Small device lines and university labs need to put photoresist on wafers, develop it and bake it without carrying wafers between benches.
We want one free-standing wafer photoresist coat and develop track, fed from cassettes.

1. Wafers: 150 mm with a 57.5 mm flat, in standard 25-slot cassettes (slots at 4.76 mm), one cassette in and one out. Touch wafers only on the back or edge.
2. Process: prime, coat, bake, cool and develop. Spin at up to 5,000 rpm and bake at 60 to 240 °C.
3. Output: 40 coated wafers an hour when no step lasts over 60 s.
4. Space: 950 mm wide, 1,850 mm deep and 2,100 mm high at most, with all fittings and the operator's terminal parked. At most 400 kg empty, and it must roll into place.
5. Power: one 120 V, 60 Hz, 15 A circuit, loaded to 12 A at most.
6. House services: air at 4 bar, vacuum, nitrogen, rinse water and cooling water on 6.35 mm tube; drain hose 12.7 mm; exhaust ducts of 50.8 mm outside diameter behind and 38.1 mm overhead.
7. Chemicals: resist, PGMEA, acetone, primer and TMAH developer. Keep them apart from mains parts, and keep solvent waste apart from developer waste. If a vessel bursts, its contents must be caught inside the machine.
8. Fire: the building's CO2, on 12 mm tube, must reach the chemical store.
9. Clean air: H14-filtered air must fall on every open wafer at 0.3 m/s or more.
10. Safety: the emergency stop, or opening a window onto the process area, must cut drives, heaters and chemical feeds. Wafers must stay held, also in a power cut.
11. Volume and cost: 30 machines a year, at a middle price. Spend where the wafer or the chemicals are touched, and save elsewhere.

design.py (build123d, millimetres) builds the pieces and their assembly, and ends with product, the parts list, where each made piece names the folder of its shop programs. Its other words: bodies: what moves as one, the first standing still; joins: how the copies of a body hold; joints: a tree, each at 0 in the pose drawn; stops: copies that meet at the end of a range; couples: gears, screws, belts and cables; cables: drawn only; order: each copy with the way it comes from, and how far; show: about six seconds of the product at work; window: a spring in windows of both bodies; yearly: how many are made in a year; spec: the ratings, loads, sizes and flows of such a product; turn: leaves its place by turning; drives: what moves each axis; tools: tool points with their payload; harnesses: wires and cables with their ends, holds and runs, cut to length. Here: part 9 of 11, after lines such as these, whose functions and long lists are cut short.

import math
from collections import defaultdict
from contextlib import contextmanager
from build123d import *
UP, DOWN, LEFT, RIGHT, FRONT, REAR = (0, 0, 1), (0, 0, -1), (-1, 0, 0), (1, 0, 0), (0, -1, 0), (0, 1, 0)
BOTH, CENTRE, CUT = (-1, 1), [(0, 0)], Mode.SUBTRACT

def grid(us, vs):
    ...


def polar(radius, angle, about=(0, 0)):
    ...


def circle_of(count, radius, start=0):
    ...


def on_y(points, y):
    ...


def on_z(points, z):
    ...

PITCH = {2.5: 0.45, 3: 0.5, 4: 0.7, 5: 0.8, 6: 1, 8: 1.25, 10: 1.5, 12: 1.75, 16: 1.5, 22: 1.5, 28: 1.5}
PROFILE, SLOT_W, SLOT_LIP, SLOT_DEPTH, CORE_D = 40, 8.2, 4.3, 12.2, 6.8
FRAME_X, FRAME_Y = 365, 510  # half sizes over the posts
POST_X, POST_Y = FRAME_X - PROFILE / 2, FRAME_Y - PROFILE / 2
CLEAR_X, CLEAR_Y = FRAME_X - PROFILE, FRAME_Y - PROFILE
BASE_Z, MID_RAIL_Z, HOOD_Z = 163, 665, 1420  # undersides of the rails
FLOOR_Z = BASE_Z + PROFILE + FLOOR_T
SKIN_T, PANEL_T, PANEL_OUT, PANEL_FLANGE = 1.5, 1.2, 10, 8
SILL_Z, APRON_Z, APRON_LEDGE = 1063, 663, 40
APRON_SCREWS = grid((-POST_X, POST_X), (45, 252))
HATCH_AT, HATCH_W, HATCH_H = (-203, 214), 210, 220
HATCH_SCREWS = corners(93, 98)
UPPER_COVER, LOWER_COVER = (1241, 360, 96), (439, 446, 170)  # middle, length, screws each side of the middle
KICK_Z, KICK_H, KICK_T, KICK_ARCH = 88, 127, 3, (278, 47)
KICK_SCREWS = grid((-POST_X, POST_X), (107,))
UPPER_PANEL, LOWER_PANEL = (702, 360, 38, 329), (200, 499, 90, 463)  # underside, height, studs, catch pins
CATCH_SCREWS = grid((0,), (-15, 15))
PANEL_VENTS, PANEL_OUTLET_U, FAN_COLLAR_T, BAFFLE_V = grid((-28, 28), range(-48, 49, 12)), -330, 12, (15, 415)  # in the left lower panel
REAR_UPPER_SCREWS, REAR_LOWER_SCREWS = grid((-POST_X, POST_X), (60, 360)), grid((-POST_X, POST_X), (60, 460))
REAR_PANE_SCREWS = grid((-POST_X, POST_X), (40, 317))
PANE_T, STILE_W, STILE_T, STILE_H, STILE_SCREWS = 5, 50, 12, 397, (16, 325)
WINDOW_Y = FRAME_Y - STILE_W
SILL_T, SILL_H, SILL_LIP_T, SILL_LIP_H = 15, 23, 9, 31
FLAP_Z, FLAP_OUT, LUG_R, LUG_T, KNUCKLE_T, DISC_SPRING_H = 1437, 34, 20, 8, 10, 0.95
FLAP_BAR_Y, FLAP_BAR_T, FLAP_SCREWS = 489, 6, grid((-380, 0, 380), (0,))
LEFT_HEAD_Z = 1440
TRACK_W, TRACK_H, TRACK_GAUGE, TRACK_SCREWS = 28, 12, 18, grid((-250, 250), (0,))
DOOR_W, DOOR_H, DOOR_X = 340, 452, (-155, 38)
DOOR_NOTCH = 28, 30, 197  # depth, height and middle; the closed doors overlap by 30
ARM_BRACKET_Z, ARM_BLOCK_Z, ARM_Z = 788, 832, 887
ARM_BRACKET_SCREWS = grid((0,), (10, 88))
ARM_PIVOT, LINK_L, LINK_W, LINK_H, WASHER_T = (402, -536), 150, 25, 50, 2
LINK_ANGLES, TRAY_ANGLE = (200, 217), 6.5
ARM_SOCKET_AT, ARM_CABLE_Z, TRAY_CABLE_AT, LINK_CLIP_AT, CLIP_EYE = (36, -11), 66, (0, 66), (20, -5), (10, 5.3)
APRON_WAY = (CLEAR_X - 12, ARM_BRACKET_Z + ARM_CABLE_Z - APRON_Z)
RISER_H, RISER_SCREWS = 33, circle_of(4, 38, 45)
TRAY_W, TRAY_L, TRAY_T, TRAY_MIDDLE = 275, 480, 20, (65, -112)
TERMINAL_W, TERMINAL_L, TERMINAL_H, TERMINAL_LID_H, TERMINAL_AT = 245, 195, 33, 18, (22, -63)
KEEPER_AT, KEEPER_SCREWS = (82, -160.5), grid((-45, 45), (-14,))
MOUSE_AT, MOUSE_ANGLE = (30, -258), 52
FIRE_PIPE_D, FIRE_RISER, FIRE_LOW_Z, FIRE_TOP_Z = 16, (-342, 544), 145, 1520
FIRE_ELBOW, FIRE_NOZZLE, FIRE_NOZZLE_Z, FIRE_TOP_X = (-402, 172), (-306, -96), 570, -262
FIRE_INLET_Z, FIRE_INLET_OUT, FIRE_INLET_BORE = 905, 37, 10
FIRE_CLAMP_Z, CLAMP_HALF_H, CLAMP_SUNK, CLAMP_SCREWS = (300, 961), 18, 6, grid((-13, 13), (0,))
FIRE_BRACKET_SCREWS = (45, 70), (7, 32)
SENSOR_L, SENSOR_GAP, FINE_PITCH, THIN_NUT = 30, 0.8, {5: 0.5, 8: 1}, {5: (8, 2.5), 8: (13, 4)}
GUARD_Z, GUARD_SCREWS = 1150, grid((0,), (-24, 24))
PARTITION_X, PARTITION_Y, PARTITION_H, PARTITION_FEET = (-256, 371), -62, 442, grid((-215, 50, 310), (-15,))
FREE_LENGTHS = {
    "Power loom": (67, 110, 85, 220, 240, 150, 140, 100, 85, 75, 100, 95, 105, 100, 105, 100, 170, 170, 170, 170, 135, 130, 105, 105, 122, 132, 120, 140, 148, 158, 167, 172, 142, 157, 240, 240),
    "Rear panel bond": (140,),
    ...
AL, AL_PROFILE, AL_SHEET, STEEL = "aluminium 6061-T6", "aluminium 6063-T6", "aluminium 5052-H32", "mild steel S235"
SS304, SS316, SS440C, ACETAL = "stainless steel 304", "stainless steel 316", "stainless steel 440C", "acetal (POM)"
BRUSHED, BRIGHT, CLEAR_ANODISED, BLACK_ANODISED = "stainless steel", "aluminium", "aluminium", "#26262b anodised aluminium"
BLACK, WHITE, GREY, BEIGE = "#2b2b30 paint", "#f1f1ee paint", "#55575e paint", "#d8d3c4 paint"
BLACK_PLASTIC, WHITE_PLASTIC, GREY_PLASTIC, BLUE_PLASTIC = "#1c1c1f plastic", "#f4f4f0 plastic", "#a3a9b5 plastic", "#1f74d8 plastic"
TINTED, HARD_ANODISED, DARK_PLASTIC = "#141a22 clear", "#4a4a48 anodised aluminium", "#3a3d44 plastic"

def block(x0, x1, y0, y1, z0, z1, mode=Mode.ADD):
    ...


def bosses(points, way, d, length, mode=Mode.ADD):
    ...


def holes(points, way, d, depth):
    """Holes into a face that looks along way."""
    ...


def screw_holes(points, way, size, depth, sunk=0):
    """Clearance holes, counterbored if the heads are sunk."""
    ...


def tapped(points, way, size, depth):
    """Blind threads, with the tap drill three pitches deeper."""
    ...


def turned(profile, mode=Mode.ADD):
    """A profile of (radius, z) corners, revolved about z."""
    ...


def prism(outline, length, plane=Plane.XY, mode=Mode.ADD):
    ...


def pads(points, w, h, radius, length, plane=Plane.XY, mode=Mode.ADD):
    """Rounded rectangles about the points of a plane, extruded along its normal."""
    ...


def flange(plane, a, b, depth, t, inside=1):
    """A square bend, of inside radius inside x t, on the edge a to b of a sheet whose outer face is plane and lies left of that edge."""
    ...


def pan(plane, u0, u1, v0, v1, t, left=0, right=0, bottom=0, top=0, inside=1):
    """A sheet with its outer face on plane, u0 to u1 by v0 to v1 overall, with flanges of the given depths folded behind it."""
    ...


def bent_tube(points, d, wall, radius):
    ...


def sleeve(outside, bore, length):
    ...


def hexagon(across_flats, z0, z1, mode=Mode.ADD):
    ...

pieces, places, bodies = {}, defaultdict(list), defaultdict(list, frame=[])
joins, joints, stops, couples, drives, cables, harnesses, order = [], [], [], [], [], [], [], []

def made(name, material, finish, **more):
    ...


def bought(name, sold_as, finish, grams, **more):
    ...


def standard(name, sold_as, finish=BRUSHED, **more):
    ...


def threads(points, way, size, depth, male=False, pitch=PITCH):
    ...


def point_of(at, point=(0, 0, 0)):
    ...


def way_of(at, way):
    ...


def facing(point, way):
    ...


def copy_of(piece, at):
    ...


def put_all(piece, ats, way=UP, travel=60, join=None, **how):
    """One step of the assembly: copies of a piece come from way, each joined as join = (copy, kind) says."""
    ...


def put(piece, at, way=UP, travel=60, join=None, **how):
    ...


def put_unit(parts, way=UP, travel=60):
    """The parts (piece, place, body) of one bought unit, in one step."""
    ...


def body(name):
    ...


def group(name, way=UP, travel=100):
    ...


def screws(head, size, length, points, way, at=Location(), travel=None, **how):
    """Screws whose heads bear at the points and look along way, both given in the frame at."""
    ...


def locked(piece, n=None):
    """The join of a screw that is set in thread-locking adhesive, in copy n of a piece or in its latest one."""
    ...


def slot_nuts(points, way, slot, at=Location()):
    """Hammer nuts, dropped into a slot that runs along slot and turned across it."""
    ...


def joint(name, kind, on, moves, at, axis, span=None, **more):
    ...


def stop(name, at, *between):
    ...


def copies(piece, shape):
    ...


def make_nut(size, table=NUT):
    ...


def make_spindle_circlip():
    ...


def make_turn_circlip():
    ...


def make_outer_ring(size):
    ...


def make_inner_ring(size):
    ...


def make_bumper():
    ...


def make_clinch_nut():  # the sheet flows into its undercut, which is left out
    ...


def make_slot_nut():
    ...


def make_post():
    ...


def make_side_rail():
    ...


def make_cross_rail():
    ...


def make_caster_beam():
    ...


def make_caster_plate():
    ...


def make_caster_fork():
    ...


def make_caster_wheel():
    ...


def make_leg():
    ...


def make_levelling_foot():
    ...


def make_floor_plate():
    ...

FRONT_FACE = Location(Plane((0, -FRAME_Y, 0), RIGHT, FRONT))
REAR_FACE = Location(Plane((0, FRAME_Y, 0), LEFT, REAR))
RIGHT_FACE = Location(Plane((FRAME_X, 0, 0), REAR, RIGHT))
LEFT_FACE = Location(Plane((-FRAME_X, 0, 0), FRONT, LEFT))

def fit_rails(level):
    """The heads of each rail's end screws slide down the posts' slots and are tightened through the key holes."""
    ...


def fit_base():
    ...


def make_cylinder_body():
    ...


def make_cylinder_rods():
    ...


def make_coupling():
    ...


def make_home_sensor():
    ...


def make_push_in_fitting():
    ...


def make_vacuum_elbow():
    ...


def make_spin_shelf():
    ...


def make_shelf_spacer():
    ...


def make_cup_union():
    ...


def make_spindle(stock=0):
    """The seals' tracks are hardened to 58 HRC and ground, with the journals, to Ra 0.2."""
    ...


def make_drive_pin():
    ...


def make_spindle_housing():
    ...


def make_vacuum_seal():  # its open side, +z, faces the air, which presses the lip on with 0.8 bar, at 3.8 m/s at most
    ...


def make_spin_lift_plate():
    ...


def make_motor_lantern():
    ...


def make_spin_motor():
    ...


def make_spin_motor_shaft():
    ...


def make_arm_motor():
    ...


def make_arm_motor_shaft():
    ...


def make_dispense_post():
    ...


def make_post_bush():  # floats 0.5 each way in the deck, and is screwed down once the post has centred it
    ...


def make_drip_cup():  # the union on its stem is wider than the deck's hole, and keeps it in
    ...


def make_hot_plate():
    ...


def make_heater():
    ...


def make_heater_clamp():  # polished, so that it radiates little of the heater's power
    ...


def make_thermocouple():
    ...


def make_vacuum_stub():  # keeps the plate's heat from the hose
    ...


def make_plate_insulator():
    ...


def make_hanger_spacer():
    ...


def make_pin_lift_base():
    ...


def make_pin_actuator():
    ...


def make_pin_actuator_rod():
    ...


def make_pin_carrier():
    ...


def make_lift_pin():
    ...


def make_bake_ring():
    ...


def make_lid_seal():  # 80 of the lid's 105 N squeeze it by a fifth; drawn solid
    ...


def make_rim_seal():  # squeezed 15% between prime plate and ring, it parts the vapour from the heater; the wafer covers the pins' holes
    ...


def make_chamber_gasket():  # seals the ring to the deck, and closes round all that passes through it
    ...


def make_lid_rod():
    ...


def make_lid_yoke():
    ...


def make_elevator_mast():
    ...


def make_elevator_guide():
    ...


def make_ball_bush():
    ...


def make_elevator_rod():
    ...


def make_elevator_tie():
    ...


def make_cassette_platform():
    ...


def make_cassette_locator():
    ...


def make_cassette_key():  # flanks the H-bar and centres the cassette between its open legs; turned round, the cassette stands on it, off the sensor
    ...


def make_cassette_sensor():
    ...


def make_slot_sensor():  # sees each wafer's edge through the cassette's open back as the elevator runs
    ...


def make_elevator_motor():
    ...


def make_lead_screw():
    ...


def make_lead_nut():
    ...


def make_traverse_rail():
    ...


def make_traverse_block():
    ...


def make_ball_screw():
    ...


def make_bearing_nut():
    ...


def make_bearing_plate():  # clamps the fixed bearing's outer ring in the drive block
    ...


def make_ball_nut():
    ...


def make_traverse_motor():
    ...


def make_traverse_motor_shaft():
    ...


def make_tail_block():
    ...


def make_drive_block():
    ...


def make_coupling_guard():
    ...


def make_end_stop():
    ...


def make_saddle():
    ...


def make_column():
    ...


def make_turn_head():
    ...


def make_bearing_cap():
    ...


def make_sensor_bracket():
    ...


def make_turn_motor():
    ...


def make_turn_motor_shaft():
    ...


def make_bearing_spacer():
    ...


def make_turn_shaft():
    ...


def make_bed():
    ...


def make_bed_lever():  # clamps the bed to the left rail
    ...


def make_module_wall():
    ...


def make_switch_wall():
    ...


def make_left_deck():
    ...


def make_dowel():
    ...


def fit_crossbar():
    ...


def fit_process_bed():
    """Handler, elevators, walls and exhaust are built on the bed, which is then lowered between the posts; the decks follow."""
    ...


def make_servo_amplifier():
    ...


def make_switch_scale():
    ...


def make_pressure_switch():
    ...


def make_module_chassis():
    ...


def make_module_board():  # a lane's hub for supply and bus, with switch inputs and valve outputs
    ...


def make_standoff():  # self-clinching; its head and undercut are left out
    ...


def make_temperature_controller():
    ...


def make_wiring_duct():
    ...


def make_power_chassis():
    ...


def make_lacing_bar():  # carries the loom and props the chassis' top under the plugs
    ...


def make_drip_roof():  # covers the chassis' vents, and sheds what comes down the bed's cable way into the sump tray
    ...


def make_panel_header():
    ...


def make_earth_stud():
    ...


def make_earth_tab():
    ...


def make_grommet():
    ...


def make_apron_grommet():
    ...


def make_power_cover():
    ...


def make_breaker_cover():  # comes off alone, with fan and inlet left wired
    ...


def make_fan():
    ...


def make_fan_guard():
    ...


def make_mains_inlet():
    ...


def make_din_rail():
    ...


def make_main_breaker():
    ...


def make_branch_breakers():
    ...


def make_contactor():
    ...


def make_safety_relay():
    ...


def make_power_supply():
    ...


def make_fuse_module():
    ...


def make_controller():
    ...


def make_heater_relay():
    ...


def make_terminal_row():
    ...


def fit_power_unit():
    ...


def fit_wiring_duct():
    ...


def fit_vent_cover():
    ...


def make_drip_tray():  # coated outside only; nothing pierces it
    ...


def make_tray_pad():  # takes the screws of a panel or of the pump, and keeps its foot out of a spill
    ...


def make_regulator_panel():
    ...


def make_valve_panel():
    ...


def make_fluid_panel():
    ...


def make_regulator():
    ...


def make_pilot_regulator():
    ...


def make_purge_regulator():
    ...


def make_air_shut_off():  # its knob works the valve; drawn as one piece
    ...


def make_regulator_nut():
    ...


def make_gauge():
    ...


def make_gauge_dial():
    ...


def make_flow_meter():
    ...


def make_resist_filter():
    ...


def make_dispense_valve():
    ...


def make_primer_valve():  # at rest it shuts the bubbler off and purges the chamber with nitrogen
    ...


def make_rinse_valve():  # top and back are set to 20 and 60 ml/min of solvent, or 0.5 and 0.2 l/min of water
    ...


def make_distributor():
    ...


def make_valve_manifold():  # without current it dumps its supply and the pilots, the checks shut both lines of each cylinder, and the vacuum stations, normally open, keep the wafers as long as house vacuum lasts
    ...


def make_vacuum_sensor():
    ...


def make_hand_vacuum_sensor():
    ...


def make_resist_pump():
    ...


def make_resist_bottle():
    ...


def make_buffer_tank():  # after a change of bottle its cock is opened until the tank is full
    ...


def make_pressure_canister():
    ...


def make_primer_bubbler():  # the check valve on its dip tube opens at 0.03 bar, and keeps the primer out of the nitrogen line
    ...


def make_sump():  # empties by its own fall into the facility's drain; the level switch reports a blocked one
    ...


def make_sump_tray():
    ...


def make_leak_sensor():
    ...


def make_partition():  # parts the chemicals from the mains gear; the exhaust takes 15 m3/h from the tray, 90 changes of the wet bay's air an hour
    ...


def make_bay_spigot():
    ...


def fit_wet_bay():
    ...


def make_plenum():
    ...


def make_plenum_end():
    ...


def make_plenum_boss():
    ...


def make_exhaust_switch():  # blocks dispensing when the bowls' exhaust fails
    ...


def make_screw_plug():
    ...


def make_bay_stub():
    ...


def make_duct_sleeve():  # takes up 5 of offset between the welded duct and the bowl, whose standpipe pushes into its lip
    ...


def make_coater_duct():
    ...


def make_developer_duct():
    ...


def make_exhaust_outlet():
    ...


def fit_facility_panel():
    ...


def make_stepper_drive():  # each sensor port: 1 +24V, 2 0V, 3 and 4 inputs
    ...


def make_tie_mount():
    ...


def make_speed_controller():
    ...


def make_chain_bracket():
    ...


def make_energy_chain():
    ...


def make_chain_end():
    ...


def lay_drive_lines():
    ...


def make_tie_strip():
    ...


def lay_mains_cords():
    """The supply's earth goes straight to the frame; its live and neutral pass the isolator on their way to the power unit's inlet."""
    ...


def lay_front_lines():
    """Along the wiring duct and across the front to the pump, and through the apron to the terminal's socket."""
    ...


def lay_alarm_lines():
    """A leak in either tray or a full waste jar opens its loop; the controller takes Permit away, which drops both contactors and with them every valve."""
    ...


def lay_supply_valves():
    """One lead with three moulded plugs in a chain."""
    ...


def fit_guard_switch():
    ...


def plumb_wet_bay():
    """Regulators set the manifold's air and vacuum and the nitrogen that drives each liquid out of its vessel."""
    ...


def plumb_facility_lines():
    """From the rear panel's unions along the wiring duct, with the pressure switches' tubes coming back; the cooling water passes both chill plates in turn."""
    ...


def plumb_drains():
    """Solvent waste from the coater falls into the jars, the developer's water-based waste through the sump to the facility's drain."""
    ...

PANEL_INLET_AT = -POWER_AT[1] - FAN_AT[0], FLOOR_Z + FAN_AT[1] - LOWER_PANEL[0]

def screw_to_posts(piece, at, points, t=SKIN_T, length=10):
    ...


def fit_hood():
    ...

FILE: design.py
def fit_front_skins():
    screw_to_posts("Kick plate", FRONT_FACE * Pos(0, KICK_Z), KICK_SCREWS, KICK_T, 12)
    for piece, (middle, _, screw) in (("Lower post cover", LOWER_COVER), ("Upper post cover", UPPER_COVER)):
        for s in BOTH:
            screw_to_posts(piece, FRONT_FACE * Pos(s * POST_X, middle) * Rot(0, 0, 90 - s * 90), grid((0,), (-screw, screw)))
    at = FRONT_FACE * Pos(0, APRON_Z)
    hatch = at * Pos(*HATCH_AT, SKIN_T)
    slot_nuts(on_z(ARM_BRACKET_SCREWS, 0), UP, REAR, FRONT_FACE * Pos(POST_X, ARM_BRACKET_Z))
    slot_nuts(on_z(APRON_SCREWS, 0), UP, REAR, at)
    with group("apron", FRONT):
        apron = put("Apron", at)
        put_all("Clinch nut", [hatch * facing(point, DOWN) for point in on_z(HATCH_SCREWS, -SKIN_T)], REAR, join=(apron, "press"))
        put("Apron grommet", at * Pos(*APRON_WAY), FRONT)
        put("Apron hatch", hatch, FRONT)
        screws("Button", 4, 8, on_z(HATCH_SCREWS, 3), UP, hatch)
    screws("Button", 6, 10, on_z(APRON_SCREWS, SKIN_T), UP, at)


def fit_rear_skins():
    screw_to_posts("Upper rear panel", REAR_FACE * Pos(0, APRON_Z), REAR_UPPER_SCREWS)
    at = REAR_FACE * Pos(0, SILL_Z)
    slot_nuts(on_z(REAR_PANE_SCREWS, 0), UP, REAR, at)
    put("Rear pane", at, REAR)
    put_all("Pane washer", [at * Pos(u, v, PANE_T) for u, v in REAR_PANE_SCREWS], REAR)
    screws("Button", 6, 16, on_z(REAR_PANE_SCREWS, PANE_T + 1.6), UP, at)


def fit_side_panels():
    """Each panel is pushed into two catches and screwed to two studs: as it guards drives and mains, it comes off only with a key."""
    for side, face in (("right", RIGHT_FACE), ("left", LEFT_FACE)):
        out = way_of(face, UP)
        for level, (z, _, studs, pins) in (("Lower", LOWER_PANEL), ("Upper", UPPER_PANEL)):
            at, name = face * Pos(0, z), f"{side} {level.lower()} panel"
            stud_points, pin_points = grid((-POST_Y, POST_Y), (studs,)), grid((-POST_Y, POST_Y), (pins,))
            catch_points = [(u, v + dv) for u, v in pin_points for _, dv in CATCH_SCREWS]
            slot_nuts(on_z(stud_points + catch_points, 0), UP, REAR, at)
            put_all("Stud collar", [at * Pos(u, v) for u, v in stud_points], out)
            put_all("Panel catch", [at * Pos(u, v) for u, v in pin_points], out)
            screws("Button", 6, 16, on_z(catch_points, 5), UP, at)
            vented, inside = name == "left lower panel", at * Pos(0, 0, PANEL_OUT - PANEL_T)
            travel = 130 if vented else 60
            with body(name), group(name, out, travel):
                panel = put("Fan side panel" if vented else f"{level} side panel", at)
                put_all("Catch pin", [at * facing(point, DOWN) for point in on_z(pin_points, PANEL_OUT)], out, join=(panel, "press"))  # self-clinching
                if vented:
                    put("Panel baffle", inside * Pos(-PARTITION_Y, 0), RIGHT, join=(panel, "weld"))
                    put("Fan collar", inside * Pos(*PANEL_INLET_AT, -FAN_COLLAR_T), RIGHT, join=(panel, "glue"))
            undone = {f"{name} screw {k}": 360 * 10 for k in (1, 2)}
            for (screw, turns), point in zip(undone.items(), on_z(stud_points, PANEL_OUT)):
                with body(screw):
                    screws("Button", 5, 8, [point], UP, at)
                joint(screw, "screw", "frame", screw, point_of(at, point), out, [0, turns], pitch=PITCH[5], comes_out=True)
            joint(name, "slide", "frame", name, point_of(at), out, [0, travel], comes_out=True, after=undone)


# ---------------------------------------------------------------- Side windows and sliding doors


@made("Window stile", AL, BLACK)
def make_window_stile():
    outer, inner, shoulder = PROFILE / 2, PROFILE / 2 - STILE_W, STILE_H - 46
    with BuildPart() as part:
        prism([(inner, 0), (outer, 0), (outer, STILE_H), (outer - 10, STILE_H), (outer - 10, shoulder), (inner, shoulder)], STILE_T, Plane.XY.offset(-STILE_T / 2))
        screw_holes([(0, v, STILE_T / 2) for v in STILE_SCREWS], UP, 6, STILE_T)
    return part.part


@made("Window rail", AL_PROFILE, BLACK)
def make_window_rail():
    with BuildPart() as part:
        prism([(0, 0), (SILL_LIP_H, 0), (SILL_LIP_H, SILL_LIP_T), (SILL_H, SILL_LIP_T), (SILL_H, SILL_T), (0, SILL_T)], 2 * WINDOW_Y, Plane.YZ.offset(-WINDOW_Y))
    return part.part


@made("Window lug", AL, BLACK)
def make_window_lug():
    with BuildPart() as part:
        with BuildSketch(Plane.YZ):
            Circle(LUG_R)
            Rectangle(2 * LUG_R, FLAP_OUT - STILE_T, align=(Align.CENTER, Align.MAX))
            Circle(5.1, mode=CUT)
        extrude(amount=LUG_T / 2, both=True)
    return part.part


@made("Flap knuckle", AL, BLACK)
def make_flap_knuckle():
    return sleeve(2 * LUG_R, 10, KNUCKLE_T)


@bought("Disc spring", "disc spring DIN 2093 B 20 x 10.2 x 0.8, free height 1.35", "blackened steel", 1.5)
def make_disc_spring():  # pressed to 0.95 it keeps 730 N on the friction washer, 4 N m for the pair against the flap's 3.3
    with BuildPart() as part:
        turned([(5.1, DISC_SPRING_H - 0.8), (9, 0), (10, 0), (10, 0.8), (6.1, DISC_SPRING_H), (5.1, DISC_SPRING_H)])
    return part.part


@made("Flap bar", AL, BLACK)
def make_flap_bar():
    with BuildPart() as part:
        block(-FLAP_BAR_Y, FLAP_BAR_Y, -LUG_R, LUG_R, 0, FLAP_BAR_T)
        holes(on_z(FLAP_SCREWS, 0), DOWN, 5, FLAP_BAR_T)
    return part.part


@made("Flap pane", "acrylic", TINTED)
def make_flap_pane():
    with BuildPart() as part:
        block(1 - WINDOW_Y, WINDOW_Y - 1, SILL_Z + SILL_H + 2 - FLAP_Z, 16, 0, PANE_T)
        holes(on_z(FLAP_SCREWS, 0), DOWN, 6, PANE_T)
    return part.part


@made("Fixed pane", "acrylic", TINTED)
def make_fixed_pane():
    with BuildPart() as part:
        block(1 - WINDOW_Y, WINDOW_Y - 1, 0, LEFT_HEAD_Z - SILL_Z - 2 * SILL_H - 1, 0, PANE_T)
    return part.part


@made("Door track", AL_PROFILE, CLEAR_ANODISED)
def make_door_track():
    with BuildPart() as part:
        with BuildSketch(Plane.YZ):
            Rectangle(TRACK_W, TRACK_H, align=(Align.CENTER, Align.MIN))
            with Locations((-TRACK_GAUGE / 2, 2), (TRACK_GAUGE / 2, 2)):
                Rectangle(PANE_T + 1, TRACK_H, align=(Align.CENTER, Align.MIN), mode=CUT)
            Rectangle(8, TRACK_H - 3, align=(Align.CENTER, Align.MIN), mode=CUT)
        extrude(amount=CLEAR_X - 1, both=True)
        screw_holes(on_z(TRACK_SCREWS, TRACK_H), UP, 6, 3)
    return part.part


@made("Door pane", "acrylic", TINTED)
def make_door_pane():
    with BuildPart() as part:
        pads([(0, DOOR_H / 2)], DOOR_W, DOOR_H, 2, PANE_T, Plane.XZ.offset(-PANE_T / 2))
        depth, high, middle = DOOR_NOTCH
        pads([(DOOR_W / 2, middle)], 2 * depth, high, 8, PANE_T, Plane.XZ.offset(-PANE_T / 2), CUT)  # for the pump's purge and vent tubes
    return part.part


def weld_window_frame(face):
    sill = put("Window rail", face * Pos(0, SILL_Z))
    stiles = [face * Pos(s * POST_Y, SILL_Z, STILE_T / 2) * Rot(0, 90 - s * 90, 0) for s in BOTH]
    return sill, put_all("Window stile", stiles, way_of(face, UP), join=(sill, "weld"))


def fit_windows():
    frame_screws = grid((-POST_Y, POST_Y), [SILL_Z + v for v in STILE_SCREWS])
    slot_nuts(on_z(frame_screws, 0), UP, REAR, LEFT_FACE)
    with group("left window", LEFT):
        sill, stiles = weld_window_frame(LEFT_FACE)
        head = put("Window rail", LEFT_FACE * Pos(0, LEFT_HEAD_Z) * Rot(0, 0, 180), LEFT)
        joins.extend([head, stile, "weld"] for stile in stiles)
        pane = put("Fixed pane", LEFT_FACE * Pos(0, SILL_Z + SILL_H, SILL_LIP_T), LEFT)
        joins.extend([pane, bar, "glue"] for bar in (sill, head))  # glazing tape in the rebates
    screws("Button", 6, 20, on_z(frame_screws, STILE_T), UP, LEFT_FACE)

    pivot = RIGHT_FACE * Pos(0, FLAP_Z, FLAP_OUT)
    washer_u = FLAP_BAR_Y + KNUCKLE_T
    slot_nuts(on_z(frame_screws, 0), UP, REAR, RIGHT_FACE)
    with group("right window", RIGHT):
        sill, stiles = weld_window_frame(RIGHT_FACE)
        lugs = [put("Window lug", pivot * Pos(s * (washer_u + WASHER_T + LUG_T / 2), 0), RIGHT, join=(stile, "weld")) for s, stile in zip(BOTH, stiles)]
    screws("Button", 6, 20, on_z(frame_screws, STILE_T), UP, RIGHT_FACE)
    with body("window flap"):
        with group("window flap", RIGHT):
            bar = put("Flap bar", RIGHT_FACE * Pos(0, FLAP_Z, SILL_LIP_T + PANE_T))
            put_all("Flap knuckle", [pivot * facing((s * FLAP_BAR_Y, 0, 0), (s, 0, 0)) for s in BOTH], RIGHT, join=(bar, "weld"))
            pane = put("Flap pane", RIGHT_FACE * Pos(0, FLAP_Z, SILL_LIP_T), LEFT)
            put("Guard magnet", RIGHT_FACE * Pos(WINDOW_Y - 14, GUARD_Z, SILL_LIP_T - 7), LEFT, join=(pane, "glue"))
            screws("Button", 5, 12, on_z(FLAP_SCREWS, SILL_LIP_T), DOWN, RIGHT_FACE * Pos(0, FLAP_Z))
        washers = put_all("Friction washer", [pivot * facing((s * washer_u, 0, 0), (s, 0, 0)) for s in BOTH], RIGHT)
        for n, s in enumerate(BOTH, 1):
            put("Disc spring", pivot * facing((s * (washer_u + WASHER_T + LUG_T), 0, 0), (s, 0, 0)), (0, s, 0), 20)
            screws("Cap", 10, 20, [(s * (washer_u + WASHER_T + LUG_T + DISC_SPRING_H), 0, 0)], (s, 0, 0), pivot, join=locked("Flap knuckle", n))
    joint("window", "hinge", "frame", "window flap", point_of(pivot), FRONT, [0, 183], holds_by=[washers[0], lugs[0]])
    stop("window", 0, pane, sill)


def fit_doors():
    lower, upper = Pos(0, -POST_Y, FLOOR_Z), Pos(0, -POST_Y, MID_RAIL_Z) * Rot(180, 0, 0)
    slot_nuts(on_z(TRACK_SCREWS, 0), UP, RIGHT, upper)
    with group("sliding doors", FRONT):
        put("Door track", lower)
        for name, s, x in zip(("left door", "right door"), BOTH, DOOR_X):
            at = lower * Pos(x, s * TRACK_GAUGE / 2, 2)
            with body(name):
                pane = put("Door pane", at)
            ends = [end * (CLEAR_X - DOOR_W / 2) - x for end in BOTH]
            joint(name, "slide", "frame", name, point_of(at), RIGHT, ends)
            stop(name, ends[0], pane, "Post-1")
            stop(name, ends[1], pane, "Post-3")
        put("Door track", upper)
    for x, y in TRACK_SCREWS:
        bolt = copy_of(standard("Button screw M6x25", "ISO7380 M6x25"), lower * Pos(x, y, TRACK_H))
        order.append({"put": [bolt], "path": [(0, 0, 30), (CLEAR_X - 50 - x, 0, 0), (0, -80, 0)]})  # by the open door, along the track
    for x, y in TRACK_SCREWS:
        screws("Button", 6, 20, [(x, y, TRACK_H)], UP, upper, path=[(0, 0, -30), (CLEAR_X - 50 - x, 0, 0), (0, -80, 0)])


# ---------------------------------------------------------------- Terminal arm

ARM_BRACKET = Pos(POST_X, -FRAME_Y - SKIN_T, ARM_BRACKET_Z)


@made("Arm bracket", AL, BLACK)
def make_arm_bracket():
    top = ARM_Z - ARM_BRACKET_Z
    with BuildPart() as part:
        block(-18, 22, -10, 0, 0, top)
        prism([(15, 0), (15, -10), (66, -46), (94, -18), (76, 0)], ARM_BLOCK_Z - ARM_Z, Plane.XY.offset(top))
        fillet([e for e in part.edges().filter_by(Axis.Z) if abs(e.center().X - 15) < 0.1 and e.center().Y < -1], 10.5)
        screw_holes(on_y(ARM_BRACKET_SCREWS, -10), FRONT, 6, 10, sunk=3)
        tapped([(ARM_PIVOT[0] - POST_X, ARM_PIVOT[1] + FRAME_Y + SKIN_T, top)], UP, 10, 24)
        tapped([(*ARM_SOCKET_AT, ARM_BLOCK_Z - ARM_BRACKET_Z)], DOWN, 12, 22)
        holes([(-18, -5, ARM_CABLE_Z)], LEFT, 6, 18 + ARM_SOCKET_AT[0])  # way for the socket's leads
    return part.part


@bought("Terminal socket", "panel socket M8, 6 pins, 30 V 2 A, M12 mount", BRUSHED, 8, threads=threads([(0, 0, 0)], UP, 12, 10, male=True))
def make_terminal_socket():
    with BuildPart() as part:
        bosses([(0, 0, 0)], DOWN, 12, 10)
        hexagon(14, 0, 3)
        holes([(0, 0, 3)], UP, 7, 8)
    return part.part


@made("Arm link", AL, BLACK)
def make_arm_link():
    with BuildPart() as part:
        pads([(LINK_L / 2, 0)], LINK_L + LINK_W + 3, LINK_W, 3, LINK_H)
        holes([(0, 0, LINK_H)], UP, 10.2, LINK_H)
        holes([(0, 0, LINK_H)], UP, 17, 11)
        tapped([(LINK_L, 0, LINK_H)], UP, 10, 24)
        tapped([(*LINK_CLIP_AT, LINK_H)], UP, 4, 9)
    return part.part


@bought("Thrust washer", "thrust washer 10.2 x 25 x 2, hard-rolled bronze CuSn8", "brass", 7, material="phosphor bronze")
def make_thrust_washer():
    return sleeve(LINK_W, 10.2, WASHER_T)


@bought("Cable clip", "P-clip for 6.5 mm bundle, nylon", BLACK_PLASTIC, 0.6)
def make_cable_clip():
    with BuildPart() as part:
        block(-5, 5, -5, CLIP_EYE[0], 0, 2)
        bosses([(-5, *CLIP_EYE)], RIGHT, 9.6, 10)
        holes([(5, *CLIP_EYE)], RIGHT, 6.5, 10)
        screw_holes([(0, 0, 0)], DOWN, 4, 2)
    return part.part


@made("Tray riser", AL, BLACK)
def make_tray_riser():
    with BuildPart() as part:
        turned([(5.1, 0), (16, 0), (16, RISER_H - 8), (47, RISER_H - 8), (47, RISER_H), (8.5, RISER_H), (8.5, 19), (5.1, 19)])
        holes(on_z(RISER_SCREWS, RISER_H), UP, 5, 8)
    return part.part


@made("Terminal tray", "HDPE", WHITE_PLASTIC)
def make_terminal_tray():
    with BuildPart() as part:
        pads([TRAY_MIDDLE], TRAY_W, TRAY_L, 15, TRAY_T)
        fillet(part.edges().group_by(Axis.Z)[-1], 3)
        screw_holes(on_z(RISER_SCREWS, TRAY_T), UP, 5, TRAY_T, sunk=8)
        holes([(*TRAY_CABLE_AT, 0)], DOWN, 24, TRAY_T)
        tapped([(KEEPER_AT[0] + x, KEEPER_AT[1] + y, TRAY_T) for x, y in KEEPER_SCREWS], UP, 4, 13)
    return part.part


@made("Terminal keeper", AL_SHEET, WHITE)
def make_terminal_keeper():
    with BuildPart() as part:
        pan(Plane((0, 0, 0), LEFT, REAR), -62, 62, 0, TERMINAL_H, 2, bottom=24)
        screw_holes(on_z(KEEPER_SCREWS, 0), DOWN, 4, 2)
    return part.part


TERMINAL = "folding operator terminal with keyboard and LCD, RS-232, 24 V 25 W"
TERMINAL_HINGE = (0, TERMINAL_L / 2, TERMINAL_H)


@bought("Terminal base", TERMINAL, "#62666e plastic", 1700)
def make_terminal_base():
    with BuildPart() as part:
        pads(CENTRE, TERMINAL_W, TERMINAL_L, 4, TERMINAL_H)
        pads([(0, 10)], 228, 100, 2, -5, Plane.XY.offset(TERMINAL_H), CUT)
        with Locations(*on_z(grid(range(-99, 100, 18), range(-26, 47, 18)), TERMINAL_H - 3)):
            Box(15, 15, 4)
        side = Plane.YZ.offset(TERMINAL_W / 2)
        pads([(-6, 16)], 170, 26, 1, -0.8, side, CUT)
        pads([(-70, 18), (-62, 18), (-25, 18)], 3, 14, 1, -3, side, CUT)
        pads([(86, 18)], 9, 11, 1, -6, side, CUT)
    return part.part


@bought("Terminal lid", TERMINAL, "#4b4e55 plastic", 700)
def make_terminal_lid():
    with BuildPart() as part:
        pads(CENTRE, TERMINAL_W, TERMINAL_L, 4, TERMINAL_LID_H)
        fillet(part.edges().group_by(Axis.Z)[-1], 3)
        pads(CENTRE, 205, 150, 2, 2, mode=CUT)
    return part.part


@bought("Mouse", "cordless mouse", WHITE_PLASTIC, 90)
def make_mouse():
    with BuildPart() as part:
        for z, length, width in ((0, 112, 60), (8, 108, 60), (20, 80, 48), (28, 42, 28), (30, 18, 12)):
            with BuildSketch(Plane.XY.offset(z)):
                with Locations((-z / 3, 0)):
                    Ellipse(length / 2, width / 2)
        loft()
    return part.part


def fit_terminal_arm():
    """Three upright pivots, each a screw that presses a bronze washer; outer link and tray swing until the tray nears the machine."""
    below = put("Arm bracket", ARM_BRACKET, FRONT)
    screws("Cap", 6, 16, on_y(ARM_BRACKET_SCREWS, -7), FRONT, ARM_BRACKET)
    spot, z, carrier = ARM_PIVOT, ARM_Z, "frame"
    links = [("inner link", "Arm link", LINK_H - 11, 60), ("outer link", "Arm link", LINK_H - 11, 60), ("tray", "Tray riser", 19, 40)]
    for (name, piece, seat, length), angle, span in zip(links, (*LINK_ANGLES, TRAY_ANGLE), ([-7, 183], [-120, 86], [-214, 76])):
        at = Pos(*spot, z + WASHER_T) * Rot(0, 0, angle)
        with body(carrier):
            washer = put("Thrust washer", Pos(*spot, z))
        with body(name):
            swinging = put(piece, at, FRONT, 100)
        with body(carrier):
            screws("Cap", 10, length, [(0, 0, seat)], UP, at, join=locked(*below.split("-")))
        swung_out = {} if carrier == "frame" else {"after": {"inner link": 270 - LINK_ANGLES[0]}}
        joint(name, "hinge", carrier, name, point_of(at), UP, span, holds_by=[washer, swinging], **swung_out)
        spot, z, carrier, below = polar(LINK_L, angle, spot), z + WASHER_T + LINK_H, name, swinging
    top = at * Pos(0, 0, RISER_H + TRAY_T)
    terminal = top * Pos(*TERMINAL_AT)
    with body("tray"):
        tray = put("Terminal tray", at * Pos(0, 0, RISER_H))
        screws("Cap", 5, 20, on_z(RISER_SCREWS, -8), UP, top)
        put("Terminal keeper", top * Pos(*KEEPER_AT))
        screws("Button", 4, 12, on_z(KEEPER_SCREWS, 2), UP, top * Pos(*KEEPER_AT))
        base, lid = put_unit([("Terminal base", terminal, "tray"), ("Terminal lid", terminal * Pos(0, 0, TERMINAL_H), "terminal lid")])
        joins.append([base, tray, "rests"])
        put("Mouse", top * Pos(*MOUSE_AT) * Rot(0, 0, MOUSE_ANGLE), join=(tray, "rests"))
    joint("terminal lid", "hinge", "tray", "terminal lid", point_of(terminal, TERMINAL_HINGE), way_of(terminal, LEFT), [0, 100], holds_by=[base, lid])
    lay_terminal_cable(base, top)


def lay_terminal_cable(terminal, tray):
    """It drops through the tray, is tied to the outer link and hangs in a loop to the socket under the bracket."""
    mouth = ARM_BRACKET * facing((*ARM_SOCKET_AT, ARM_BLOCK_Z - ARM_BRACKET_Z), DOWN)
    seat = places["Arm link"][1] * Pos(*LINK_CLIP_AT, LINK_H)
    with body("outer link"):
        clip = put("Cable clip", seat, FRONT, 200)
        screws("Button", 4, 8, [(0, 0, 2)], UP, seat)
    ends = {
        "terminal": {"on": terminal, "by": "mould", "at": point_of(tray, (-55, TERMINAL_AT[1] + TERMINAL_L / 2, 9)), "out": way_of(tray, REAR)},
        "socket": {"on": put("Terminal socket", mouth, DOWN), "by": "M8 6", "at": point_of(mouth, (0, 0, 3)), "out": DOWN},
    }
    holds = {"link": {"by": clip, "at": point_of(seat, (0, *CLIP_EYE)), "along": way_of(seat, LEFT)}}
    loop = [(292, -590, 970), (278, -610, 895), (262, -606, 820), (278, -592, 760), (328, -562, 738), (372, -530, 760)]
    drop, hang = FREE_LENGTHS["Terminal"]
    runs = [["terminal", drop, point_of(tray, (*TRAY_CABLE_AT, -TRAY_T / 2)), "link"], {"via": ["link", hang, *loop, "socket"], "cover": "white spiral"}]
    harnesses.append({"name": "Terminal", "ends": ends, "holds": holds, "runs": runs, "cables": [{"kind": "terminal cable", "d": 5, "from": "terminal", "to": "socket", "amps": 1.1}]})


# ---------------------------------------------------------------- Extinguishing line

FIRE_FEED, FIRE_INLET = Pos(*FIRE_ELBOW, FIRE_LOW_Z), Pos(*FIRE_RISER, FIRE_INLET_Z)
FIRE_RISER_PORT = FIRE_INLET.position - FIRE_FEED.position + Vector(RIGHT) * FIRE_PIPE_D / 2


def fire_pipe(start, *bends):
    """From its socket in the elbow by corners in the machine's frame."""
    return [start, *(tuple(Vector(corner) - FIRE_FEED.position) for corner in bends)], FIRE_PIPE_D, 1.5, 24


FIRE_RISER_PATH = fire_pipe((0, 14, 0), *on_z([(FIRE_ELBOW[0], FIRE_RISER[1] - 28), FIRE_RISER], FIRE_LOW_Z), *on_z([FIRE_RISER, *grid((FIRE_TOP_X,), (FIRE_RISER[1], CLEAR_Y + 4))], FIRE_TOP_Z))
FIRE_BRANCH_PATH = fire_pipe((14, 0, 0), *on_z([(FIRE_NOZZLE[0], FIRE_ELBOW[1]), FIRE_NOZZLE], FIRE_LOW_Z), (*FIRE_NOZZLE, FIRE_NOZZLE_Z))


@made("Fire riser", SS304, BRUSHED)
def make_fire_riser():
    with BuildPart() as part:
        bent_tube(*FIRE_RISER_PATH)
        holes([FIRE_RISER_PORT], RIGHT, FIRE_INLET_BORE, FIRE_PIPE_D / 2)
    return part.part


@made("Fire branch", SS304, BRUSHED)
def make_fire_branch():
    with BuildPart() as part:
        bent_tube(*FIRE_BRANCH_PATH)
    return part.part

@bought("Fire elbow", "compression elbow for 16 mm tube, stainless", BRUSHED, 160)
def make_fire_elbow():
    with BuildPart() as part:
        Box(20, 20, 20)
        for plane in (Plane.YZ, Plane.ZX):
            bosses([(0, 0, 0)], plane.z_dir, 19, 22)
            prism(circle_of(6, 14), 15, plane.offset(20))
        for way in (RIGHT, REAR):
            bosses([Vector(way) * 14], way, FIRE_PIPE_D, 22, CUT)
            bosses([Vector(way) * -5], way, 12 + way[0], 20, CUT)
    return part.part


@bought("Fire inlet", "compression tee for 12 mm tube with weld saddle and one blanking cap, stainless", BRUSHED, 110, material=SS316)
def make_fire_inlet():  # the building's CO2 comes in from the rear and parts toward hood and lower bay
    run = Plane((FIRE_INLET_OUT, 0, 0), z_dir=REAR)
    with BuildPart() as part:
        bosses([(0, 0, 0)], RIGHT, FIRE_INLET_BORE + 3, FIRE_INLET_OUT)
        bosses([(FIRE_INLET_OUT, -26, 0)], REAR, 16, 56)
        for start in (-26, 18):
            prism(circle_of(6, 11), 13, run.offset(start))
        holes([(0, 0, 10)], UP, FIRE_PIPE_D, 20)
        holes([(0, 0, 0)], LEFT, FIRE_INLET_BORE, FIRE_INLET_OUT)
        holes([(FIRE_INLET_OUT, 31, 0)], REAR, 12, 40)
    return part.part


@bought("Fire nozzle", "CO2 discharge nozzle with compression end for 16 mm tube", BRUSHED, 140)
def make_fire_nozzle():
    with BuildPart() as part:
        hexagon(25, -18, 0)
        turned([(0, 0), (13, 0), (13, 30), (8, 42), (0, 42)])
        holes([(0, 0, -18)], DOWN, FIRE_PIPE_D, 18)
        Hole(2)
    return part.part


@bought("Pipe clamp half", "pipe clamp half DIN 3015 for 16 mm tube, PP", BLUE_PLASTIC, 12)
def make_pipe_clamp_half():
    with BuildPart() as part:
        pads(CENTRE, 42, 30, 9, CLAMP_HALF_H - 0.3, Plane.XY.offset(0.3))
        holes([(0, 15, 0)], REAR, FIRE_PIPE_D, 30)
        screw_holes(on_z(CLAMP_SCREWS, CLAMP_HALF_H), UP, 6, CLAMP_HALF_H, sunk=CLAMP_SUNK)
    return part.part


def pipe_bracket(heights):
    """An angle on the post's side face; the origin lies on the pipe's axis in the middle of its clamp."""
    side = -FRAME_X - FIRE_RISER[0]
    with BuildPart() as part:
        pan(Plane((0, -CLAMP_HALF_H, 0), LEFT, REAR), -24, -SKIN_T - side, -18, heights[1] + 7, SKIN_T)
        flange(Plane((0, -CLAMP_HALF_H, 0), LEFT, REAR), (-SKIN_T - side, heights[0] - 7), (-SKIN_T - side, heights[1] + 7), 48, SKIN_T)
        screw_holes(on_y(CLAMP_SCREWS, -CLAMP_HALF_H), REAR, 6, SKIN_T)
        screw_holes([(side, POST_Y - FIRE_RISER[1], z) for z in heights], RIGHT, 6, SKIN_T)
    return part.part


@made("Lower pipe bracket", SS304, BRUSHED)
def make_lower_pipe_bracket():
    return pipe_bracket(FIRE_BRACKET_SCREWS[0])


@made("Upper pipe bracket", SS304, BRUSHED)
def make_upper_pipe_bracket():
    return pipe_bracket(FIRE_BRACKET_SCREWS[1])


def fit_fire_line():  # each crimp is the ferrule under a compression fitting's nut
    under = Location(Plane((-POST_X, FIRE_ELBOW[1], FIRE_LOW_Z), REAR, DOWN))
    slot_nuts(on_z(CLAMP_SCREWS, -CLAMP_HALF_H), UP, RIGHT, under)
    put("Pipe clamp half", under * Rot(0, 180, 0), DOWN)
    branch = put("Fire branch", FIRE_FEED, DOWN, 600)
    put("Pipe clamp half", under, DOWN, join=(branch, "clamp"))
    screws("Cap", 6, 40, on_z(CLAMP_SCREWS, CLAMP_HALF_H - CLAMP_SUNK), UP, under)
    put("Fire nozzle", Pos(*FIRE_NOZZLE, FIRE_NOZZLE_Z), join=(branch, "crimp"), path=[(0, 0, 20), (0, 32, 0), (0, 0, -20), (-120, 0, 0)])
    elbow = put("Fire elbow", FIRE_FEED, LEFT, join=(branch, "crimp"))
    clamps = [Location(Plane((*FIRE_RISER, z), RIGHT, REAR)) for z in FIRE_CLAMP_Z]
    for piece, z, heights in zip(("Lower pipe bracket", "Upper pipe bracket"), FIRE_CLAMP_Z, FIRE_BRACKET_SCREWS):
        points = [(-POST_Y, z + height) for height in heights]
        slot_nuts(on_z(points, 0), UP, REAR, LEFT_FACE)
        put(piece, Pos(*FIRE_RISER, z), LEFT)
        screws("Button", 6, 10, on_z(points, SKIN_T), UP, LEFT_FACE)
    put_all("Pipe clamp half", [at * Rot(0, 180, 0) for at in clamps], REAR)
    with group("fire riser", REAR, 450):
        riser = put("Fire riser", FIRE_FEED, join=(elbow, "crimp"))
        put("Fire inlet", FIRE_INLET, RIGHT, 20, (riser, "weld"))
        put("Fire nozzle", FIRE_FEED * facing(FIRE_RISER_PATH[0][-1], FRONT), FRONT, 20, (riser, "crimp"))
    for at in clamps:
        put("Pipe clamp half", at, REAR, join=(riser, "clamp"))
        put_all("Nut M6", [at * facing(point, DOWN) for point in on_z(CLAMP_SCREWS, -CLAMP_HALF_H - SKIN_T)], DOWN, 25)
        screws("Cap", 6, 40, on_z(CLAMP_SCREWS, CLAMP_HALF_H - CLAMP_SUNK), UP, at)


# ---------------------------------------------------------------- Order of assembly

fit_base()
fit_rails(1)
fit_wiring_duct()
fit_power_unit()
fit_wet_bay()
plumb_wet_bay()
fit_doors()
tools = fit_process_bed()
lay_drive_lines()
fit_vent_cover()
fit_guard_switch()
fit_hood()
fit_crossbar()
fit_front_skins()
fit_facility_panel()
lay_mains_cords()
plumb_facility_lines()
plumb_drains()
lay_alarm_lines()
lay_supply_valves()
fit_rear_skins()
fit_windows()
fit_fire_line()
fit_terminal_arm()
lay_front_lines()
fit_side_panels()

if __name__ == "__main__":
    assembly = Compound(children=[
        *copies("Post", make_post()),  # Post
        *copies("Side rail", make_side_rail()),  # Side rail
        *copies("Cross rail", make_cross_rail()),  # Cross rail
        *copies("Slot nut", make_slot_nut()),  # Slot nut
        *copies("Caster beam", make_caster_beam()),  # Caster beam
        *copies("Caster plate", make_caster_plate()),  # Caster plate
        *copies("Caster fork", make_caster_fork()),  # Caster fork
        *copies("Caster wheel", make_caster_wheel()),  # Caster wheel
        *copies("Leg", make_leg()),  # Leg
        *copies("Levelling foot", make_levelling_foot()),  # Levelling foot
        *copies("Floor plate", make_floor_plate()),  # Floor plate
        *copies("Earth stud", make_earth_stud()),  # Earth stud
        *copies("Earth tab", make_earth_tab()),  # Earth tab
        *copies("Grommet", make_grommet()),  # Grommet
        *copies("Apron grommet", make_apron_grommet()),  # Apron grommet
        *copies("Wiring duct", make_wiring_duct()),  # Wiring duct
        *copies("Power chassis", make_power_chassis()),  # Power chassis
        *copies("Lacing bar", make_lacing_bar()),  # Lacing bar
        *copies("Drip roof", make_drip_roof()),  # Drip roof
        *copies("Clinch nut", make_clinch_nut()),  # Clinch nut
        *copies("DIN rail", make_din_rail()),  # DIN rail
        *copies("Nut M4", make_nut(4)),  # Nut M4
        *copies("Heater relay", make_heater_relay()),  # Heater relay
        *copies("Fuse module", make_fuse_module()),  # Fuse module
        *copies("Terminal row", make_terminal_row()),  # Terminal row
        *copies("Controller", make_controller()),  # Controller
        *copies("Power supply", make_power_supply()),  # Power supply
        *copies("Branch breakers", make_branch_breakers()),  # Branch breakers
        *copies("Contactor", make_contactor()),  # Contactor
        *copies("Main breaker", make_main_breaker()),  # Main breaker
        *copies("Safety relay", make_safety_relay()),  # Safety relay
        *copies("Panel header", make_panel_header()),  # Panel header
        *copies("Power cover", make_power_cover()),  # Power cover
        *copies("Breaker cover", make_breaker_cover()),  # Breaker cover
        *copies("Fan", make_fan()),  # Fan
        *copies("Fan guard", make_fan_guard()),  # Fan guard
        *copies("Mains inlet", make_mains_inlet()),  # Mains inlet
        *copies("Drip tray", make_drip_tray()),  # Drip tray
        *copies("Tray pad", make_tray_pad()),  # Tray pad
        *copies("Regulator panel", make_regulator_panel()),  # Regulator panel
        *copies("Regulator", make_regulator()),  # Regulator
        *copies("Pilot regulator", make_pilot_regulator()),  # Pilot regulator
        *copies("Purge regulator", make_purge_regulator()),  # Purge regulator
        *copies("Resist regulator", make_pilot_regulator()),  # Resist regulator
        *copies("Nitrogen regulator", make_regulator()),  # Nitrogen regulator
        *copies("Vacuum regulator", make_regulator()),  # Vacuum regulator
        *copies("Regulator nut", make_regulator_nut()),  # Regulator nut
        *copies("Gauge", make_gauge()),  # Gauge
        *copies("Gauge dial", make_gauge_dial()),  # Gauge dial
        *copies("Nut M10", make_nut(10)),  # Nut M10
        *copies("Valve panel", make_valve_panel()),  # Valve panel
        *copies("Air shut-off", make_air_shut_off()),  # Air shut-off
        *copies("Fluid panel", make_fluid_panel()),  # Fluid panel
        *copies("Flow meter", make_flow_meter()),  # Flow meter
        *copies("Resist filter", make_resist_filter()),  # Resist filter
        *copies("Dispense valve", make_dispense_valve()),  # Dispense valve
        *copies("Primer valve", make_primer_valve()),  # Primer valve
        *copies("Rinse valve", make_rinse_valve()),  # Rinse valve
        *copies("Valve manifold", make_valve_manifold()),  # Valve manifold
        *copies("Vacuum sensor", make_vacuum_sensor()),  # Vacuum sensor
        *copies("Hand vacuum sensor", make_hand_vacuum_sensor()),  # Hand vacuum sensor
        *copies("Distributor", make_distributor()),  # Distributor
        *copies("Resist pump", make_resist_pump()),  # Resist pump
        *copies("Resist bottle", make_resist_bottle()),  # Resist bottle
        *copies("Buffer tank", make_buffer_tank()),  # Buffer tank
        *copies("Primer bubbler", make_primer_bubbler()),  # Primer bubbler
        *copies("Pressure canister", make_pressure_canister()),  # Pressure canister
        *copies("Sump", make_sump()),  # Sump
        *copies("Sump tray", make_sump_tray()),  # Sump tray
        *copies("Leak sensor", make_leak_sensor()),  # Leak sensor
        *copies("Partition", make_partition()),  # Partition
        *copies("Bay spigot", make_bay_spigot()),  # Bay spigot
        *copies("Tie strip", make_tie_strip()),  # Tie strip
        *copies("Tie mount", make_tie_mount()),  # Tie mount
        *copies("Door track", make_door_track()),  # Door track
        *copies("Door pane", make_door_pane()),  # Door pane
        *copies("Bed", make_bed()),  # Bed
        *copies("Bed lever", make_bed_lever()),  # Bed lever
        *copies("Traverse rail", make_traverse_rail()),  # Traverse rail
        *copies("Chain end", make_chain_end()),  # Chain end
        *copies("Traverse block", make_traverse_block()),  # Traverse block
        *copies("Saddle", make_saddle()),  # Saddle
        *copies("Column", make_column()),  # Column
        *copies("Ball nut", make_ball_nut()),  # Ball nut
        *copies("Bearing nut", make_bearing_nut()),  # Bearing nut
        *copies("Bearing plate", make_bearing_plate()),  # Bearing plate
        *copies("Ball screw", make_ball_screw()),  # Ball screw
        *copies("Bearing 608 outer ring", make_outer_ring("608")),  # Bearing 608 outer ring
        *copies("Bearing 608 inner ring", make_inner_ring("608")),  # Bearing 608 inner ring
        *copies("Tail block", make_tail_block()),  # Tail block
        *copies("Drive block", make_drive_block()),  # Drive block
        *copies("Coupling guard", make_coupling_guard()),  # Coupling guard
        *copies("Coupling", make_coupling()),  # Coupling
        *copies("Traverse motor", make_traverse_motor()),  # Traverse motor
        *copies("Traverse motor shaft", make_traverse_motor_shaft()),  # Traverse motor shaft
        *copies("End stop", make_end_stop()),  # End stop
        *copies("Bumper", make_bumper()),  # Bumper
        *copies("Sensor bracket", make_sensor_bracket()),  # Sensor bracket
        *copies("Home sensor", make_home_sensor()),  # Home sensor
        *copies("Lock nut M5", make_nut(5, THIN_NUT)),  # Lock nut M5
        *copies("Energy chain", make_energy_chain()),  # Energy chain
        *copies("Chain bracket", make_chain_bracket()),  # Chain bracket
        *copies("Turn head", make_turn_head()),  # Turn head
        *copies("Turn motor", make_turn_motor()),  # Turn motor
        *copies("Turn motor shaft", make_turn_motor_shaft()),  # Turn motor shaft
        *copies("Bearing 6004 outer ring", make_outer_ring("6004")),  # Bearing 6004 outer ring
        *copies("Bearing 6004 inner ring", make_inner_ring("6004")),  # Bearing 6004 inner ring
        *copies("Bearing cap", make_bearing_cap()),  # Bearing cap
        *copies("Turn shaft", make_turn_shaft()),  # Turn shaft
        *copies("Bearing spacer", make_bearing_spacer()),  # Bearing spacer
        *copies("Turn circlip", make_turn_circlip()),  # Turn circlip
        *copies("Elevator motor", make_elevator_motor()),  # Elevator motor
        *copies("Lead screw", make_lead_screw()),  # Lead screw
        *copies("Elevator guide", make_elevator_guide()),  # Elevator guide
        *copies("Ball bush", make_ball_bush()),  # Ball bush
        *copies("Elevator mast", make_elevator_mast()),  # Elevator mast
        *copies("Elevator rod", make_elevator_rod()),  # Elevator rod
        *copies("Cassette platform", make_cassette_platform()),  # Cassette platform
        *copies("Cassette locator", make_cassette_locator()),  # Cassette locator
        *copies("Cassette key", make_cassette_key()),  # Cassette key
        *copies("Cassette sensor", make_cassette_sensor()),  # Cassette sensor
        *copies("Slot sensor", make_slot_sensor()),  # Slot sensor
        *copies("Lock nut M8", make_nut(8, THIN_NUT)),  # Lock nut M8
        *copies("Elevator tie", make_elevator_tie()),  # Elevator tie
        *copies("Lead nut", make_lead_nut()),  # Lead nut
        *copies("Stepper drive", make_stepper_drive()),  # Stepper drive
        *copies("Module wall", make_module_wall()),  # Module wall
        *copies("Servo amplifier", make_servo_amplifier()),  # Servo amplifier
        *copies("Switch wall", make_switch_wall()),  # Switch wall
        *copies("Dowel", make_dowel()),  # Dowel
        *copies("Pressure switch", make_pressure_switch()),  # Pressure switch
        *copies("Switch scale", make_switch_scale()),  # Switch scale
        *copies("Module chassis", make_module_chassis()),  # Module chassis
        *copies("Standoff", make_standoff()),  # Standoff
        *copies("Module board", make_module_board()),  # Module board
        *copies("Temperature controller", make_temperature_controller()),  # Temperature controller
        *copies("Plenum", make_plenum()),  # Plenum
        *copies("Coater duct", make_coater_duct()),  # Coater duct
        *copies("Developer duct", make_developer_duct()),  # Developer duct
        *copies("Exhaust outlet", make_exhaust_outlet()),  # Exhaust outlet
        *copies("Plenum end", make_plenum_end()),  # Plenum end
        *copies("Plenum boss", make_plenum_boss()),  # Plenum boss
        *copies("Screw plug", make_screw_plug()),  # Screw plug
        *copies("Bay stub", make_bay_stub()),  # Bay stub
        *copies("Duct sleeve", make_duct_sleeve()),  # Duct sleeve
        *copies("Exhaust switch", make_exhaust_switch()),  # Exhaust switch
        *copies("Left deck", make_left_deck()),  # Left deck
        *copies("Post bush", make_post_bush()),  # Post bush
        *copies("Drip cup", make_drip_cup()),  # Drip cup
        *copies("Cup union", make_cup_union()),  # Cup union
        *copies("Shelf spacer", make_shelf_spacer()),  # Shelf spacer
        *copies("Spin shelf", make_spin_shelf()),  # Spin shelf
        *copies("Cylinder body", make_cylinder_body()),  # Cylinder body
        *copies("Cylinder rods", make_cylinder_rods()),  # Cylinder rods
        *copies("Speed controller", make_speed_controller()),  # Speed controller
        *copies("Arm motor", make_arm_motor()),  # Arm motor
        *copies("Arm motor shaft", make_arm_motor_shaft()),  # Arm motor shaft
        *copies("Spindle housing", make_spindle_housing()),  # Spindle housing
        *copies("Vacuum seal", make_vacuum_seal()),  # Vacuum seal
        *copies("Bearing 6001 outer ring", make_outer_ring("6001")),  # Bearing 6001 outer ring
        *copies("Bearing 6001 inner ring", make_inner_ring("6001")),  # Bearing 6001 inner ring
        *copies("Spindle", make_spindle()),  # Spindle
        *copies("Spindle circlip", make_spindle_circlip()),  # Spindle circlip
        *copies("Drive pin", make_drive_pin()),  # Drive pin
        *copies("Spin lift plate", make_spin_lift_plate()),  # Spin lift plate
        *copies("Push-in fitting", make_push_in_fitting()),  # Push-in fitting
        *copies("Motor lantern", make_motor_lantern()),  # Motor lantern
        *copies("Spin motor", make_spin_motor()),  # Spin motor
        *copies("Spin motor shaft", make_spin_motor_shaft()),  # Spin motor shaft
        *copies("Dispense post", make_dispense_post()),  # Dispense post
        *copies("Plate insulator", make_plate_insulator()),  # Plate insulator
        *copies("Heater clamp", make_heater_clamp()),  # Heater clamp
        *copies("Heater", make_heater()),  # Heater
        *copies("Hot plate", make_hot_plate()),  # Hot plate
        *copies("Vacuum stub", make_vacuum_stub()),  # Vacuum stub
        *copies("Vacuum elbow", make_vacuum_elbow()),  # Vacuum elbow
        *copies("Thermocouple", make_thermocouple()),  # Thermocouple
        *copies("Bake ring", make_bake_ring()),  # Bake ring
        *copies("Lid seal", make_lid_seal()),  # Lid seal
        *copies("Rim seal", make_rim_seal()),  # Rim seal
        *copies("Chamber gasket", make_chamber_gasket()),  # Chamber gasket
        *copies("Hanger spacer", make_hanger_spacer()),  # Hanger spacer
        *copies("Pin lift base", make_pin_lift_base()),  # Pin lift base
        *copies("Pin actuator", make_pin_actuator()),  # Pin actuator
        *copies("Pin actuator rod", make_pin_actuator_rod()),  # Pin actuator rod
        *copies("Pin carrier", make_pin_carrier()),  # Pin carrier
        *copies("Lift pin", make_lift_pin()),  # Lift pin
        *copies("Lid yoke", make_lid_yoke()),  # Lid yoke
        *copies("Lid rod", make_lid_rod()),  # Lid rod
